Laboratories that test water, drinks, drugs and solvents for volatile traces need a 10 mL crimp-top headspace vial. The analyst puts in up to 5 mL of liquid or some solid and crimps on a cap with a rubber septum. An autosampler heats the vial and draws vapour through the septum with a needle. Most vials are used once.

The sample must stay visible. The vial must withstand water, ethanol, common solvents and bleach, and add no alkali, metal or organic trace. It must also survive being lifted straight from the heat on to a bench at 20 °C.

Caps, septa, stoppers and machines are already in the laboratories. Caps are 20.3 mm inside and 7.5 mm deep, and septa are 20 × 3 mm. Scored caps open between 3 and 5 bar, and plain ones give way near 10 bar. Some samplers lift with a thin fork, others with fingers 8 mm wide.

The maker is a laboratory-ware works with €40,000 for tooling and no labour for hand finishing.

| Item | Target or limit |
|---|---|
| Volume | 2 million a year |
| Price ex works | €0.15 at most |
| Capacity | 10 mL below a stopper pushed 6 mm into the mouth |
| Height, uncapped | 51 mm at most |
| Sampler tray | Holes of 23.5 mm |
| Empty mass | 11 g at most |
| Crimp flange | 20 ±0.2 mm across, its lower outer edge 3.4 to 3.9 mm below the top of the mouth |
| Bore | 12.6 ±0.2 mm, for 13 mm plug stoppers |
| Neck | 16.5 mm across at most, with 5 mm plain for jaws and fork |
| Crimping force | 150 N |
| Heating | 5 mL of water to 110 °C; dry samples to 180 °C; open autoclaving at 121 °C |
| Gauge pressure | 2.5 bar for an hour; no burst below 10 bar |
| Standing | Empty and open on a 15° slope |

**Design reasoning**

**What the oven does to the vial**

I start with the pressure. Five millilitres of water crimped in at 20 °C and heated to 110 °C gives about 1.4 bar of vapour. The trapped air adds nearly 1.4 bar, so the gauge pressure is about 1.8 bar. I rate the vial at 3 bar, where the scored caps are still shut. The severe case is a plain cap on an overheated vial. That cap lets go near 10 bar, and the glass has to outlast it.

The second load is thermal. A dry sample leaves the heat at 180 °C and lands on a 20 °C bench. If the surface cooled at once, its tension would be E·α·ΔT/(1−ν).

Clear plastics are out, because they take up solvent vapour and give it back to the next reading. That leaves glass, and the thermal case picks which one:

- Neutral borosilicate, expansion 4.9 × 10⁻⁶/K: 72,000 × 4.9 × 10⁻⁶ × 160 / 0.8 = 71 MPa.
- Borosilicate 3.3: 63,000 × 3.3 × 10⁻⁶ × 160 / 0.8 = 42 MPa.

I allow handled glass about 50 MPa for a short time. Soda-lime expands more than either and also gives alkali to water. I take clear borosilicate 3.3. It needs no coating, so the sample touches only glass and the user's closure.

**Tube or mould**

At 2 million a year the works could blow the vial in moulds or form it from drawn tube. Moulds would take much of the €40,000. They also give a less even wall, and a split neck ring can leave a line across the sealing face. Drawn tube arrives round, clear and even, and only its ends need work. I choose tube. The body then keeps the tube's diameter and wall, the whole vial is a shape of revolution, and every worked edge needs a radius.

The tray hole is 23.5 mm, so the tube is 23 mm. That leaves 0.25 mm each side, and a tube 0.3 mm oversize still drops in.

**A floor no thicker than the tube**

The wall thickness is really a question about the floor. With a 1.2 mm wall, hoop stress at 10 bar is 1 MPa × 10.9 / 1.2 = 9 MPa, which is easy. But the floor is the tube's end melted shut, so it comes out no thicker than the wall. Treated as a flat disc clamped at its edge, it would see 0.75 × 1 MPa × (10.3 / 1.2)² = 55 MPa, over my limit.

I see three ways out:

- **Thicker tube.** A 1.5 mm wall brings the flat floor down to 33 MPa, but adds about 0.74 cm³ of glass, or 1.7 g. That takes the vial past 11 g and raises the glass cost.
- **Round bottom.** This is the strongest shape, but it cannot stand on a bench.
- **Dished floor.** Pushed up into the vial, the floor arches against the pressure and costs hardly any extra glass.

I take the dish: 18 mm across and 1 mm deep, with large blends into its middle. At 1.2 mm thick, I estimate 40 MPa at the inner heel at 10 bar. But the flame can thin a floor, and at 1.0 mm the heel would see about 30% more, roughly 52 MPa, which is over my limit.

So the tube's wall is 1.3 mm, and the floor is an even 1.3 mm too. That costs 0.25 cm³ of glass, or 0.6 g. Scaled from those two figures, the heel sees about 45 MPa with the floor thinned to 1.1 mm. A flat floor as thin would see 0.75 × 1 MPa × (10.2 / 1.1)² = 64 MPa, so the dish is still needed.

The heel has a 2 mm radius outside and 1.5 mm inside, so the glass is at most 1.8 mm thick across the corner and anneals without a heavy lump. At full thickness I estimate 36 MPa at the inner heel at 10 bar and 25 MPa on the underside. The higher figure falls on the fire-formed inside, which nobody handles. Both still have to be proved by bursting vials.

The dish also settles the standing. The vial rests on a ring 19 mm across instead of on whatever bump the parting flame leaves in the middle. With the centre of mass about 22 mm up, it tips at atan(9.5 / 22) = 23°.

**Height and shoulder**

The bore inside the body is 20.4 mm, or 327 mm² in area. I want the nominal 10 mL to stay below the neck, so that the neck keeps dry. With the shoulder's slope meeting the wall at 31.8 mm, about 10.1 mL fits below the neck's bore. The brim volume is about 11.7 mL. A stopper 6 mm deep takes 125 mm² × 6 mm = 0.75 mL of that and leaves about 10.9 mL.

The total height is 46 mm. Going to the permitted 51 mm would add 1.6 mL that nobody asked for and 1 g of glass.

The shoulder slopes at 35°. A flat one would hold a puddle when a rinsed vial is turned over. A 60° one would drain well but take 4.1 mm more height over the same 4 mm step. The outside corner at the wall has a 3.5 mm radius.

**The mouth**

The closures fix most of this: a flange 20 mm across, with its lower outer edge 3.6 mm below the top, and a bore of 12.6 mm. I make the neck 15 mm outside, which leaves a 1.2 mm wall there. Between its radii the neck is straight for 5.5 mm.

The top face is mine to choose. A flat flange would spread the 150 N of the crimper over some 156 mm², or about 1 MPa. I bevel it at 33° from a 16 mm rim down to the edge. The septum then lands first on a flat only 0.3 mm wide, about 15 mm across, and the rubber wraps on to the radii beside it. The load gathers on a narrow ring, and that ring is the seal. The neck below has 52 mm² of glass, so 150 N is only 2.9 MPa of compression.

Under the flange the cap's skirt has to hook. With the septum squeezed by about 0.6 mm, the stack is 2.4 + 3.6 = 6 mm, which leaves 1.5 mm of the 7.5 mm skirt to fold under. The flange overhangs the neck by 2.5 mm. Its underside falls 15° towards the neck, which makes the flange deepest at its root, and a 0.8 mm radius joins the two.

A 0.8 mm chamfer opens the bore to 14.2 mm, so a 13 mm plug enters before it is squeezed. Between bevel and underside, 1.9 mm of upright edge is left for centring the cap and for gripping.

**From cane to tray**

The tube is bought in canes. The mouth comes first: the end is heated while turning, and rollers shape shoulder, neck and flange against a plug. The straight bore lets the plug withdraw. Then the tube is melted through at length, and the closed end is flattened and dished. The vial is annealed, gauged by camera for its outline and by an optical probe for the floor's thickness, and packed. There is no grinding, coating or assembly. The user adds the closure.

**Check against the brief**

- **Capacity:** met, about 10.9 mL below the stopper. It stays over 10 mL with the tube at its smallest and thickest.
- **Height:** met, 46 mm.
- **Tray:** met, 23 mm in 23.5 mm.
- **Mass:** met, about 10 g (4.58 cm³ × 2.23 g/cm³ = 10.2 g). A wall 0.1 mm too thick makes it 10.8 g, still under 11 g.
- **Flange, bore and neck:** met at 20 × 3.6 mm, 12.6 mm and 15 mm, with 5.5 mm plain. Fingers 8 mm wide do not fit the neck; they must take the flange's edge, the crimped cap or the body. Whether the laboratories' samplers can do so is still to be asked; if any must grip the neck, its plain part has to grow past 8 mm, for which the 51 mm height leaves room.
- **Crimping force:** met for the neck in compression; the rim, flange, shoulder and heel are to be tested with real crimpers.
- **Standing:** met, 23°.
- **Heating:** water at 110 °C gives 1.8 bar and a dry sample at 180 °C about 0.6 bar, both inside the 3 bar rating, which is itself to be tested. Open autoclaving puts no pressure across the glass. The drop from 180 °C to a cold bench is to be tested.
- **Visibility and resistance:** met by clear borosilicate.
- **Purity:** to be tested with blank runs.
- **2.5 bar for an hour:** to be tested. I estimate 11 MPa at the inner heel at 3 bar. That is above the 7 MPa usual for years of load, so the vial is not for storage under pressure.
- **No burst below 10 bar:** to be tested. This is the weak spot. A floor thinned to 1.1 mm would raise the heel's stress by about a quarter, to roughly 45 MPa, which leaves little below my 50 MPa. Every floor is gauged, any under 1.1 mm is rejected, and samples of each lot are burst. Before release, burst tests must show that the thinnest floor the gauge passes holds 10 bar and outlasts the strongest plain cap, or the gauge's limit must rise.
- **Price and tooling:** not costed. Plain drawn tube, a light wall and no finishing serve it, and the 2 million a year suits rotary forming machines. Before release, the cost of tube, forming and gauging must be worked out against €0.15 a vial, and the tooling against €40,000.

One risk stays with the user: a plain cap is no relief, so heated vials need the scored kind. Every carton is printed: "Heat only under a scored pressure-release cap. A plain cap does not vent, and the vial can burst."

design.py (build123d, millimetres) builds the pieces and their assembly, and ends with product, the parts list, where each made piece names the folder of its shop programs. Its other words: bodies: what moves as one, the first standing still; order: each copy with the way it comes from, and how far; yearly: how many are made in a year; spec: the ratings, loads, sizes and flows of such a product.

FILE: design.py
"""10 mL headspace vial with a bevelled 20 mm crimp neck, flame-formed from borosilicate tube."""
from math import atan, cos, radians, tan

from build123d import *


# Body
BODY_D = 23
HEIGHT = 46
WALL = 1.3  # of the tube
SHOULDER_Z = 31.8  # where the shoulder's slope meets the wall
SHOULDER_ANGLE = 35
SHOULDER_R = 3.5

# Base: the tube's end melted shut and dished, so that the vial stands on a ring and the floor arches against the pressure
FLOOR = WALL  # even across the dish
HEEL_R = 2
INNER_HEEL_R = 1.5
DISH_D = 18
DISH_R = 3  # blend into the standing ring
DISH_DEPTH = 1
CROWN_D = 10  # of the dish's flat middle, before blending
CROWN_R = 20  # blend into the middle of the dish

# Crimp 20 neck: takes a 20 mm aluminium crimp cap with its septum, or a 20 mm plug stopper
FLANGE_D = 20
FLANGE_H = 3.6
BORE_D = 12.6  # the standard's size
NECK_D = 15
NECK_R = 2  # blend into the shoulder
RIM_D = 16  # the septum seals just inside this edge
BEVEL_ANGLE = 33
UNDER_ANGLE = 15  # of the face that the cap's skirt is folded under
ROOT_R = 0.8  # between that face and the neck
LEAD_IN = 0.8  # chamfer at the mouth of the bore
RIM_R = 0.8  # fire-polished lip
EDGE_R = 0.3  # of the flange

body_r, neck_r, flange_r, bore_r = BODY_D / 2, NECK_D / 2, FLANGE_D / 2, BORE_D / 2
shoulder_slope = tan(radians(SHOULDER_ANGLE))
inner_shoulder_z = SHOULDER_Z - WALL / cos(radians(SHOULDER_ANGLE))
flange_z = HEIGHT - FLANGE_H
bevel_z = HEIGHT - (flange_r - RIM_D / 2) * tan(radians(BEVEL_ANGLE))
dish_angle = atan(DISH_DEPTH / (DISH_D / 2 - CROWN_D / 2))
inner_crown_r = CROWN_D / 2 + FLOOR * tan(dish_angle / 2)
inner_heel_z = DISH_DEPTH + FLOOR - (body_r - WALL - inner_crown_r) * tan(dish_angle)

# Corners of the half section, from the axis up to the mouth: (radius, height, blend radius)
OUTSIDE = [
    (0, DISH_DEPTH, 0),
    (CROWN_D / 2, DISH_DEPTH, CROWN_R),
    (DISH_D / 2, 0, DISH_R),
    (body_r, 0, HEEL_R),
    (body_r, SHOULDER_Z, SHOULDER_R),
    (neck_r, SHOULDER_Z + (body_r - neck_r) * shoulder_slope, NECK_R),
    (neck_r, flange_z - (flange_r - neck_r) * tan(radians(UNDER_ANGLE)), ROOT_R),
    (flange_r, flange_z, EDGE_R),
    (flange_r, bevel_z, EDGE_R),
    (RIM_D / 2, HEIGHT, RIM_R),
    (bore_r + LEAD_IN, HEIGHT, RIM_R),
]
INSIDE = [
    (0, DISH_DEPTH + FLOOR, 0),
    (inner_crown_r, DISH_DEPTH + FLOOR, CROWN_R + FLOOR),
    (body_r - WALL, inner_heel_z, INNER_HEEL_R),
    (body_r - WALL, inner_shoulder_z + WALL * shoulder_slope, SHOULDER_R - WALL),
    (bore_r, inner_shoulder_z + (body_r - bore_r) * shoulder_slope, NECK_R + WALL),
    (bore_r, HEIGHT - LEAD_IN, RIM_R),
]


def make_vial():
    corners = OUTSIDE + INSIDE[::-1]
    with BuildPart() as vial:
        with BuildSketch(Plane.XZ) as section:
            Polygon(*[(r, z) for r, z, _ in corners], align=None)
            for r, z, blend in corners:
                if blend:
                    fillet(section.vertices().sort_by_distance((r, z, 0))[0], blend)
        revolve(axis=Axis.Z)
    return vial.part


if __name__ == "__main__":
    vial = make_vial()
    assembly = Compound(children=[
        Location((0, 0, 0)) * vial,  # Vial-1
    ])

body_grip = [body_r, 0, SHOULDER_Z / 2]
flange_grip = [flange_r, 0, (flange_z + bevel_z) / 2]  # the upright edge, which stands clear of a tray
closure = "crimp 20 pressure-release cap"

product = {
    "name": "10 mL glass crimp headspace vial",
    "yearly": 2000000,
    "pieces": {"Vial": {"folder": "vial", "material": "borosilicate glass 3.3", "finish": "clear"}},
    "bodies": {"vial": ["Vial-1"]},
    "order": [{"put": ["Vial-1"]}],
    "spec": {
        "size": [BODY_D, BODY_D, HEIGHT],
        "grams": 10.2,
        "mates": [["Vial-1", "crimp 20 neck"]],
        "wetted": ["Vial-1"],
        "meets": ["water", "ethanol", "solvents", "bleach", "autoclave"],  # autoclaved open
        "range_c": [-40, 200],  # with a silicone septum (butyl: 120); a crimped-in liquid has the lower limit below
        "bar": 3,  # working pressure, gauge, assumed
        # Crimped at 20 C with 5 mL at most, vapour and trapped air stay within the working pressure up to these
        # temperatures (water 2.7 bar, ethanol 3.0, dry 0.6); other solvents up to 25 C over their boiling point.
        "crimped_max_c": {"water": 125, "ethanol": 105, "dry sample": 200},
        # A heated vial takes a scored cap, which vents it if it is overheated; a plain cap is no relief.
        "relief": {"by": closure, "shut_to_bar": 3, "open_by_bar": 5},  # the opening pressure is assumed
        "loads": [
            {"in": "Vial-1", "bar": 10},  # proof: over 3 x working, twice the relief, and about where a plain cap gives way
            {"on": "Vial-1", "newtons": 150, "way": [0, 0, -1], "at": [RIM_D / 2, 0, HEIGHT]},
        ],
        # Curves are mm and N at the mate or the vial, not at a tool's handles; the twist is degrees and N mm.
        "acts": [
            {"act": "lift", "mate": "vial tray", "from": 0, "to": 25, "grip": "Vial-1", "at": flange_grip,
             "by": ["weight"], "curve": [[0, 0], [0.5, 0.1], [25, 0.1]], "source": "worked"},
            {"act": "fill through the bore", "mate": "pipette tip", "from": 0, "to": 30, "hold": "Vial-1", "at": body_grip,
             "by": ["nothing: the tip clears the bore"], "curve": [[0, 0], [30, 0]], "source": "worked"},
            {"act": "lay the closure on the flange", "mate": closure, "from": 0, "to": 4.5, "hold": "Vial-1", "at": body_grip,
             "by": ["skirt sliding over the flange", "septum landing on the rim"], "curve": [[0, 0], [4.3, 0.1], [4.5, 1]], "source": "estimated"},
            {"act": "crimp", "mate": closure, "from": 0, "to": 0.6, "hold": "Vial-1", "at": body_grip,
             "by": ["septum squeezed on the rim by the crimper", "skirt folded under the flange"], "curve": [[0, 0], [0.3, 60], [0.6, 150]], "source": "estimated"},
            {"act": "twist to check the crimp", "mate": closure, "from": 0, "to": 2, "hold": "Vial-1", "at": body_grip,
             "by": ["friction of septum and skirt, which must not slip"], "curve": [[0, 0], [2, 200]], "source": "estimated"},
            {"act": "set the filled vial in the sampler", "mate": "autosampler tray", "from": 25, "to": 0, "grip": "Vial-1", "at": flange_grip,
             "by": ["weight"], "curve": [[25, -0.15], [0.5, -0.15], [0, 0]], "source": "worked"},
            {"act": "pierce the septum", "mate": "23 gauge needle", "from": 0, "to": 20, "hold": "Vial-1", "at": body_grip,
             "by": ["needle cutting and rubbing 3 mm of silicone"], "curve": [[0, 0], [4, 13], [5, 4], [20, 4]], "source": "peak from a maker's test (11 to 15.5 N), the rest estimated"},
            {"act": "decap", "mate": closure, "from": 0, "to": 5, "hold": "Vial-1", "at": body_grip,
             "by": ["skirt unbent over the flange by the decapper"], "curve": [[0, 0], [1, 100], [2, 20], [5, 0]], "source": "estimated"},
        ],
    },
}
